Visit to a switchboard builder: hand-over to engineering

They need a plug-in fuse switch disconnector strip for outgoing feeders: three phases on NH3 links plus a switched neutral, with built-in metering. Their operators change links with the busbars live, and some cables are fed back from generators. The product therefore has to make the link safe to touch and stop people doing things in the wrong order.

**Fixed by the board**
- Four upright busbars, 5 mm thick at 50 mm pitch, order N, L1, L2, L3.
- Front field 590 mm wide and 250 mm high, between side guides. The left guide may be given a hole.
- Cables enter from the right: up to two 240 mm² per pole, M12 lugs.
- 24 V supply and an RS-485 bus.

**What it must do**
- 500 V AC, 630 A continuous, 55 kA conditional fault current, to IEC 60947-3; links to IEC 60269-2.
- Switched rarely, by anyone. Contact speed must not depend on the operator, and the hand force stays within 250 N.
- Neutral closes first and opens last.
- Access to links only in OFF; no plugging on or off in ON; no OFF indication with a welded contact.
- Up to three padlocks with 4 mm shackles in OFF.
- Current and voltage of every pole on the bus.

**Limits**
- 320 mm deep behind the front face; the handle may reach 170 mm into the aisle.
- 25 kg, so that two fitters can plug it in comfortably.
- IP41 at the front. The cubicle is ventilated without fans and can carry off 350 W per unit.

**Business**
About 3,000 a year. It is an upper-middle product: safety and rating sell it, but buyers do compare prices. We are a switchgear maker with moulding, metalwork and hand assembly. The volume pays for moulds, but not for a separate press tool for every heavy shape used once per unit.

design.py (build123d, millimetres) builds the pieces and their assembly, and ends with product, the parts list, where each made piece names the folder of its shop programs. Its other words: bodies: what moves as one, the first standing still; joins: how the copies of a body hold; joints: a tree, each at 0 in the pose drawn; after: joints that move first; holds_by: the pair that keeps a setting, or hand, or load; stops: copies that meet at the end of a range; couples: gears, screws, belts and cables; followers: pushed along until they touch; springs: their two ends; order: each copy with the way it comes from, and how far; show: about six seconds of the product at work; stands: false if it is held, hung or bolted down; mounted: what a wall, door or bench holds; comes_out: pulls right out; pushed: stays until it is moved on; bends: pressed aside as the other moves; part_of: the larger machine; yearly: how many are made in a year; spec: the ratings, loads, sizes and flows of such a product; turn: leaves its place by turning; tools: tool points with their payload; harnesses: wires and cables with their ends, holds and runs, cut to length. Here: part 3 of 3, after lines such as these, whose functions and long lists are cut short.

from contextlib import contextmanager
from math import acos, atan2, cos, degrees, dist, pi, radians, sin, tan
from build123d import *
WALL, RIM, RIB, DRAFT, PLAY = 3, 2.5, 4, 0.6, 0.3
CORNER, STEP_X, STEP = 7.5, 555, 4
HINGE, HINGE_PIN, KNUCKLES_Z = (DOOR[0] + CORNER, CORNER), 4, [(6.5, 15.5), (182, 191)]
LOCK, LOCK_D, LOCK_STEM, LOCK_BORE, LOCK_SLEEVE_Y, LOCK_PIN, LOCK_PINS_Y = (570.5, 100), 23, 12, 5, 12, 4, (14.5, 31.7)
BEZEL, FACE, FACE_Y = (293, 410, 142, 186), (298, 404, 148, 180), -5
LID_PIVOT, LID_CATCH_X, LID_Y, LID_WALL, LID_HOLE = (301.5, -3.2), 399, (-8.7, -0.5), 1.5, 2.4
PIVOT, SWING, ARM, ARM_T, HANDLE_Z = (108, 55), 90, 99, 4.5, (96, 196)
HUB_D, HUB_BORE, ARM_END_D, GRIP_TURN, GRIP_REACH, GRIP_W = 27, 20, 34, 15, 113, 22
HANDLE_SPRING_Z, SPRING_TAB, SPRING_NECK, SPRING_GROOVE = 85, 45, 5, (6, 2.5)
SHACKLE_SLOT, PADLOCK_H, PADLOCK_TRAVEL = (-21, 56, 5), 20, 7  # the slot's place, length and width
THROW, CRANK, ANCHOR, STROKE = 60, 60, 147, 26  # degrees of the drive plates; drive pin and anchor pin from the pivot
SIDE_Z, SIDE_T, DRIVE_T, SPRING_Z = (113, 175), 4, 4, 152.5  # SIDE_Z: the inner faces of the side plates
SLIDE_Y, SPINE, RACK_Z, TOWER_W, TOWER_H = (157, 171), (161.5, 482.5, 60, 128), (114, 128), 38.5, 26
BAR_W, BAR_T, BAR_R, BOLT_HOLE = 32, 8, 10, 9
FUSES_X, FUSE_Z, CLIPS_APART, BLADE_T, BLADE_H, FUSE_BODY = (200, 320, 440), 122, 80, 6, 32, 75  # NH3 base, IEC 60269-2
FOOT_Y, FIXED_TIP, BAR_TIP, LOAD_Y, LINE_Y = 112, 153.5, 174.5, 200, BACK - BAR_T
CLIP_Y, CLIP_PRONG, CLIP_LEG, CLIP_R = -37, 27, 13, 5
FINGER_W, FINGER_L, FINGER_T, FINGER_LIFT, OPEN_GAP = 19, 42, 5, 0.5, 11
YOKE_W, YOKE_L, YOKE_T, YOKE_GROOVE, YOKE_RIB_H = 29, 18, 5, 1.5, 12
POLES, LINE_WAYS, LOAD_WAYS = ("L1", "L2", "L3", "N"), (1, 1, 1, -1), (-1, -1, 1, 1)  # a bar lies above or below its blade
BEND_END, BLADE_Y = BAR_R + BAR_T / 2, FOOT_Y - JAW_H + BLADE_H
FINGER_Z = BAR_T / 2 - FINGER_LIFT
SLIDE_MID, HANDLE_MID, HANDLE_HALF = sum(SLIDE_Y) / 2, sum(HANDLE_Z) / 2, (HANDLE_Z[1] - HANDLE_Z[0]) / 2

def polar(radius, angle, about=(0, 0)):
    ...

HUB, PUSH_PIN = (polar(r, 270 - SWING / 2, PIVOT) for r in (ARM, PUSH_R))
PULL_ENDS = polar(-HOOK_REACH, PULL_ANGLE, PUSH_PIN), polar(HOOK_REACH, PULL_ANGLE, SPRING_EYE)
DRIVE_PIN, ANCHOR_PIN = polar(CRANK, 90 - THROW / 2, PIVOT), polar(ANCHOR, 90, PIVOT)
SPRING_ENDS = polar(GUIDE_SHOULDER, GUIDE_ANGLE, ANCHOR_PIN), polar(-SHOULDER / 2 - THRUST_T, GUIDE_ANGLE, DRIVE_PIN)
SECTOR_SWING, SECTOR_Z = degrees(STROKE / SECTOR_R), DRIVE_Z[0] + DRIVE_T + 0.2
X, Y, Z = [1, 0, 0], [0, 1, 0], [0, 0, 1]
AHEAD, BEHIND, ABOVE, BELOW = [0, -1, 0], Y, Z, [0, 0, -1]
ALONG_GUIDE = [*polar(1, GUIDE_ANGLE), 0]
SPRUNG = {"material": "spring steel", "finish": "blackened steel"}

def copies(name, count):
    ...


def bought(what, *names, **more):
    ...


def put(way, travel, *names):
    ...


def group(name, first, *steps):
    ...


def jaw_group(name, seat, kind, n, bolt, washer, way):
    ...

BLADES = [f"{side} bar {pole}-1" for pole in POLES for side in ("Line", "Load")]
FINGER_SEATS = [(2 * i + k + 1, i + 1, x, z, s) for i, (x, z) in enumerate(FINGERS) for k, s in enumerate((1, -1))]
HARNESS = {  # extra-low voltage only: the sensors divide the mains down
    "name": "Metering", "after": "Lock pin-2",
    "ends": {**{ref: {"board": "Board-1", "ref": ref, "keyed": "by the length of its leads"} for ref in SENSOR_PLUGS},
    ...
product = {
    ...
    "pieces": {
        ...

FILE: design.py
        **bought("grooved pin ISO 8743 4 x 24", "Lock pin", material="steel", finish="zinc steel", grams=2.4),
        **bought("grooved pin ISO 8745 4 x 20", "Hinge pin", material="steel", finish="zinc steel", grams=2),
        **bought("slotted spring pin ISO 8752 8 x 100", "Door pin", **SPRUNG, grams=21),
        **bought("self-adhesive strip brush, 15 high, 157 long", "Brush", material="nylon bristles", finish="black plastic", grams=3, flexible=True),
        **bought("DIN6799 6", "E-clip"),
    },
    "bodies": {
        "frame": ["Housing-1"],
        "door": ["Door-1", "Window-1", "Label-1", "Door hook-1", "Module face-1", "Board-1", "Module case-1", "Handle bracket-1",
                 "Flag pane-1", "Door pin-1", "Lock wave washer-1", *copies("Brush", 2), *copies("Hinge pin", 2), *copies("Door screw", 10),
                 *copies("Board screw", 2), *copies("Pivot pin", 2), *copies("Wave washer", 2), *copies("E-clip", 2), "Handle spring-1"],
        "lock": ["Lock-1", *copies("Lock pin", 2)], "lid": ["Module lid-1"], "padlock": ["Padlock slide-1"],
        "handle": ["Handle-1", "Push pin-1", "Wave washer-3", "Slide washer-5", "Padlock screw-1"],
        "drive": [*copies("Drive plate", 2), *copies("Rotor pin", 2), "Sector spacer-1"], "sector": ["Sector-1"],
        "guide": ["Guide bar-1"], "thrust": ["Thrust washer-1", "Main spring-1"],
        "slide": ["Slide-1", "Rack-1", "Flag-1", "Flag screw-1", "Interlock bolt-1", *copies("Interlock screw", 2), *copies("Buffer", 2),
                  *copies("Contact spring", 16)],
        **{f"finger {n}": [f"Finger-{n}", f"Yoke-{n}"] for n, *_ in FINGER_SEATS}, **{f"fuse {n}": [f"Fuse link-{n}"] for n in (1, 2, 3)},
    },
    "joins": [
        ["Window-1", "Door-1", "snap"], ["Label-1", "Door-1", "glue"], ["Data plug-1", "Housing-1", "snap"], ["Push pin-1", "Handle-1", "press"],
        *[[pin, "Door-1", "press"] for pin in copies("Hinge pin", 2)], *[[pin, "Lock-1", "press"] for pin in copies("Lock pin", 2)],
        *[[pin, plate, "press"] for pin in copies("Rotor pin", 2) for plate in copies("Drive plate", 2)],
        ["Door pin-1", "Handle bracket-1", "press"], *[[buffer, "Slide-1", "glue"] for buffer in copies("Buffer", 2)],
        *[[piece, "Door-1", "glue"] for piece in ("Flag pane-1", *copies("Brush", 2))],
        ["Rack-1", "Slide-1", "press"], *[[f"Finger-{n}", f"Yoke-{n}", "press"] for n, *_ in FINGER_SEATS],
        *[[plate, f"Arc chute-{i // 3 + 1}", "press"] for i, plate in enumerate(copies("Splitter", 48))],
        # The sensors lie shut in between a wall and a rib; their own screws also pinch the bars
        *[[f"{kind} jaw spring-{i + 1}", f"{kind} jaw-{i + 1}", "clamp"] for kind, count in (("Fuse", 6), ("Plug", 4)) for i in range(count)],
    ],
    "joints": [
        # The door opens in OFF only; in a switchboard the handle meets the next panel soon after 90 degrees
        {"name": "door", "type": "hinge", "on": "frame", "moves": "door", "at": [*HINGE, 100], "axis": BELOW, "range": [0, 177], "after": {"lock": 90}},
        {"name": "lock", "type": "hinge", "on": "door", "moves": "lock", "at": [LOCK[0], STEP, LOCK[1]], "axis": Y, "range": [0, 90],
         "holds_by": ["Lock wave washer-1", "Lock pin-1"]},
        {"name": "lid", "type": "hinge", "on": "door", "moves": "lid", "at": [*LID_PIVOT, sum(FACE[2:]) / 2], "axis": BELOW, "range": [0, 90],
         "holds_by": ["Module lid-1", "Module face-1"]},
        {"name": "handle", "type": "hinge", "on": "door", "moves": "handle", "at": [*PIVOT, HANDLE_MID], "axis": Z, "range": [0, SWING]},
        {"name": "padlock", "type": "slide", "on": "handle", "moves": "padlock", "at": [*polar(WALL, -GRIP_TURN, HUB), HANDLE_MID],
         "axis": [*polar(1, 90 - GRIP_TURN), 0], "range": [0, PADLOCK_TRAVEL], "holds_by": ["Wave washer-3", "Padlock slide-1"]},
        {"name": "drive", "type": "hinge", "on": "frame", "moves": "drive", "at": [*PIVOT, HANDLE_MID], "axis": Z, "range": [0, THROW]},
        # Guide, thrust, sector, slide and fingers have their working ranges; under the slide's blow a buffer gives OVERRUN more
        {"name": "guide", "type": "hinge", "on": "frame", "moves": "guide", "at": [*ANCHOR_PIN, SPRING_Z], "axis": BELOW, "range": [-1, 36]},
        {"name": "thrust", "type": "slide", "on": "guide", "moves": "thrust", "at": [*SPRING_ENDS[1], SPRING_Z], "axis": ALONG_GUIDE, "range": [-14, 1]},
        {"name": "sector", "type": "hinge", "on": "frame", "moves": "sector", "at": [*PIVOT, SECTOR_Z], "axis": Z, "range": [-0.2, SECTOR_SWING + 0.2]},
        {"name": "slide", "type": "slide", "on": "frame", "moves": "slide", "at": [FUSES_X[1], SLIDE_MID, FUSE_Z], "axis": [-1, 0, 0], "range": [-PLAY, STROKE + PLAY]},
        *[{"name": f"finger {n}", "type": "slide", "on": "slide", "moves": f"finger {n}", "at": [x, SLIDE_MID, z + s * BAR_T], "axis": [0, 0, s],
           "range": [0, 1]} for n, _, x, z, s in FINGER_SEATS],
        *[{"name": f"fuse {n}", "type": "slide", "on": "frame", "moves": f"fuse {n}", "at": [x, FOOT_Y + CLIP_Y, FUSE_Z], "axis": AHEAD, "range": [0, 110],
           "after": {"lock": 90, "door": 90}, "comes_out": True, "holds_by": [f"Fuse jaw-{2 * n}", f"Fuse link-{n}"]} for n, x in enumerate(FUSES_X, 1)],
    ],
    "followers": [
        # The push pin takes the drive to dead centre; from there the main spring throws it ahead of the hand
        {"joint": "drive", "between": ["Drive plate-1", "Push pin-1"], "pushed": True},
        {"joint": "guide", "between": ["Guide bar-1", "Rotor pin-2"], "pushed": True},
        {"joint": "thrust", "between": ["Thrust washer-1", "Rotor pin-2"], "toward": 1},
        {"joint": "sector", "between": ["Sector-1", "Rotor pin-2"], "pushed": True},
        *[{"joint": f"finger {n}", "between": [f"Finger-{n}", f"Fixed contact-{i}", BLADES[i - 1]], "toward": -1} for n, i, *_ in FINGER_SEATS],
    ],
    "couples": [{"follows": "slide", "drive": "sector", "ratio": STROKE / SECTOR_SWING, "between": ["Rack-1", "Sector-1"]}],
    "stops": [
        *[{"joint": "handle", "at": at, "between": ["Push pin-1", "Handle bracket-1"]} for at in (0, SWING)],
        *[{"joint": "lock", "at": at, "between": ["Lock pin-1", "Door-1"]} for at in (0, 90)],
        *[{"joint": "slide", "at": at, "between": [buffer, "Housing-1"]} for at, buffer in zip((STROKE + PLAY, -PLAY), copies("Buffer", 2))],
    ],
    "springs": [
        {"copy": "Main spring-1", "from": ["guide", [*SPRING_ENDS[0], SPRING_Z]], "to": ["thrust", [*SPRING_ENDS[1], SPRING_Z]]},
        {"copy": "Handle spring-1", "from": ["handle", [*PULL_ENDS[0], HANDLE_SPRING_Z]], "to": ["door", [*PULL_ENDS[1], HANDLE_SPRING_Z]]},
        *[{"copy": f"Contact spring-{n}", "from": [f"finger {n}", [x, SLIDE_MID, z + s * (FINGER_Z + FINGER_T + YOKE_T)]],
           "to": ["slide", [x, SLIDE_MID, z + s * (TOWER_H - WALL)]]} for n, _, x, z, s in FINGER_SEATS],
    ],
    "bends": [["Module lid-1", "Module face-1"], *[[brush, "Handle-1"] for brush in copies("Brush", 2)]],  # each bristle bends alone
    "harnesses": [HARNESS],  # laid and plugged in with the door hung and open
    "order": [
        {"put": ["Housing-1"]},
        *[step for n in range(1, 7) for step in (jaw_group(f"contact {n}", f"Fixed contact-{n}", "Fuse", n, n, n, AHEAD), put(AHEAD, 140, f"@contact {n}"))],
        group("neutral", "Neutral link-1", put(BEHIND, 20, "Fixed contact-7", "Fixed contact-8"), put(BEHIND, 10, "Conical washer-7", "Conical washer-8"),
              put(BEHIND, 35, *copies("Link bolt", 2)), put(AHEAD, 20, *copies("Nut", 2))),
        put(AHEAD, 140, "@neutral"), put(AHEAD, 110, *copies("Contact screw", 14)),
        *[group(f"chute {n}", f"Arc chute-{n}", put(BEHIND if n < 9 else AHEAD, 30, *copies("Splitter", 3 * n)[-3:])) for n in range(1, 17)],
        *[put(BEHIND, 110, f"@chute {n}") for n in range(1, 9)],
        *[group(f"finger {n}", f"Finger-{n}", put([0, 0, s], 15, f"Yoke-{n}")) for n, *_, s in FINGER_SEATS],
        group("slide", "Slide-1", put(AHEAD, 20, "Rack-1"),
              *[{"put": [f"@finger {n}"], "path": [[0, 0, s * (YOKE_RIB_H / 2 + 0.5)], [0, 40, 0]]} for n, *_, s in FINGER_SEATS],
              put(BEHIND, 30, *copies("Contact spring", 16)), put([-1, 0, 0], 10, "Buffer-1"), put(X, 10, "Buffer-2")),
        put(BEHIND, 140, "@slide"), put(BEHIND, 70, *copies("Slide washer", 4)), put(BEHIND, 90, *copies("Slide screw", 4)),
        group("strut", "Guide bar-1", put(ALONG_GUIDE, 90, "Main spring-1"), put(ALONG_GUIDE, 25, "Thrust washer-1"),
              put(BELOW, 30, "Anchor pin-1"), put(ABOVE, 25, "Spacer-1")),
        # A fixture holds the main spring short until the side plates are bolted together
        group("rotor", "Drive plate-1", put(ABOVE, 20, *copies("Rotor pin", 2)), put(ABOVE, 65, "Sector-1"),
              put(ABOVE, 60, "Sector spacer-1"), put(ABOVE, 20, "Drive plate-2"),
              put([-v for v in ALONG_GUIDE], 30, "@strut"), put(BELOW, 20, "Lower side plate-1"), put(ABOVE, 20, "Sleeve-2"),
              put(ABOVE, 20, "Upper side plate-1"), put(BELOW, 85, "Tie bolt-2"), put(ABOVE, 15, "Tie nut-2")),
        {"put": ["@rotor"], "path": [[0, -10, 0], [-25, 0, 0], [0, -200, 0]]}, put(AHEAD, 120, *copies("Mechanism screw", 4)),
        put(BEHIND, 70, "Sleeve-1"), {"put": ["Tie bolt-1"], "path": [[0, 0, -82], [0, 70, 0]]}, {"put": ["Tie nut-1"], "path": [[0, 0, 12], [0, 70, 0]]},
        {"put": ["Interlock bolt-1"], "path": [[3.5, 0, 0], [0, 70, 0]]}, put(BEHIND, 80, *copies("Interlock screw", 2)),
        *[put(BEHIND, 80, f"@chute {n}") for n in range(9, 17)], put(BEHIND, 50, "Barrier-1"),
        put(BEHIND, 90, *copies("Chute screw", 16)[8:]), put(AHEAD, 150, *copies("Chute screw", 8)),
        put(AHEAD, 130, "Flag-1"), put(AHEAD, 170, "Flag screw-1"),
        *[jaw_group(f"plug {p}", f"Line bar {p}-1", "Plug", n, n + 6, n + 8, BEHIND) for n, p in enumerate(POLES, 1)],
        *[group(f"load {p}", f"Load bar {p}-1", put(X, 70, f"Sensor-{n}"), put(BEHIND, 45, f"Terminal bolt-{n}"),
                put(AHEAD, 40, f"Terminal washer-{n}"), put(AHEAD, 40, f"Terminal nut-{n}")) for n, p in enumerate(POLES, 1)],
        group("rear", "Rear shell-1", *[put(AHEAD, 90, f"@plug {p}") for p in POLES], put(AHEAD, 40, *copies("Line screw", 8)),
              *[put(AHEAD, 60, f"@load {p}") for p in POLES], put(AHEAD, 40, *copies("Load screw", 7))),
        put(BEHIND, 80, "@rear"), put(BEHIND, 30, *copies("Shell screw", 8)),
        put(AHEAD, 20, "Hinge post-1"), put(BEHIND, 20, *copies("Post screw", 3)),
        put(X, 40, "Data plug-1"), put(AHEAD, 90, *copies("Fuse link", 3)),
        group("bracket", "Handle bracket-1", put(ABOVE, 100, "Door pin-1")),
        group("handle", "Handle-1", *[put([*polar(1, -GRIP_TURN), 0], 25, name)
                                      for name in ("Padlock slide-1", "Wave washer-3", "Slide washer-5", "Padlock screw-1")]),
        group("door", "Door-1", put(AHEAD, 10, "Window-1", "Label-1"), put(AHEAD, 50, "Lock-1"), put(BEHIND, 40, "Lock wave washer-1"),
              put([-1, 0, 0], 25, "Lock pin-1"), put(BEHIND, 40, "Module face-1"), put(BEHIND, 30, "Board-1"),
              put(BEHIND, 30, *copies("Board screw", 2)), put(BEHIND, 30, "Module case-1", "Door hook-1", "Flag pane-1", *copies("Brush", 2)),
              put(BEHIND, 30, "@bracket"), put(BEHIND, 70, *copies("Door screw", 10)), put(AHEAD, 15, "Module lid-1"), put(AHEAD, 80, "@handle"),
              put(BELOW, 5, "Wave washer-1"), put(ABOVE, 5, "Wave washer-2"), put(BELOW, 15, "Pivot pin-1"), put(ABOVE, 15, "Pivot pin-2"),
              put([-1, 0, 0], 15, *copies("E-clip", 2)), put(ABOVE, 125, "Push pin-1"), put(BELOW, 20, "Handle spring-1")),
        # The second lock pin is driven in with the door open and the lock's stem supported
        put(AHEAD, 90, "@door") | {"turn": {"at": [*HINGE, 0], "axis": BELOW, "angle": 30}},
        put(BELOW, 25, "Hinge pin-1"), put(ABOVE, 25, "Hinge pin-2"), put(X, 30, "Lock pin-2"),
        put(X, 60, "Terminal cover-1"), put(AHEAD, 60, *copies("Cover screw", 2)),
        put(AHEAD, 80, "Top strip-1"), put(AHEAD, 30, *copies("Strip screw", 2)),
    ],
    "show": [{"move": {"handle": SWING}, "seconds": 1.1}, {"light": True, "seconds": 0.6}, {"move": {"handle": 0}, "seconds": 1.3},
             {"move": {"lock": 90, "lid": 90, "padlock": PADLOCK_TRAVEL}, "seconds": 0.6}, {"move": {"door": 90, "lid": 0}, "seconds": 1.2},
             {"move": {"fuse 2": 110}, "seconds": 0.8}, {"move": {"fuse 2": 0}, "seconds": 0.7}, {"move": {"door": 0}, "seconds": 0.9}],
    "stands": False, "mounted": ["Housing-1"], "part_of": "low-voltage switchboard",
    "spec": {"volts": 500, "amps": 630, "hz": 50, "ka": 55, "watts_lost": 300, "ip": "IP41", "grams": 20400,
             "mates": [["Fuse jaw-1", "NH3 base", [FUSES_X[0], BLADE_Y, FUSE_Z], AHEAD], ["Fuse link-1", "NH3 fuse"], ["Terminal bolt-1", "stud M12"]],
             "swap": {"pull": AHEAD, "grip": "Fuse link-1", "release": "lock", "live": False, "tools": True},
             "work": [{"drive": "handle", "by": "arm", "out": "slide", "travel": STROKE, "newtons": 240}],
             "loads": [{"joint": "handle", "newtons": 250}]},
}
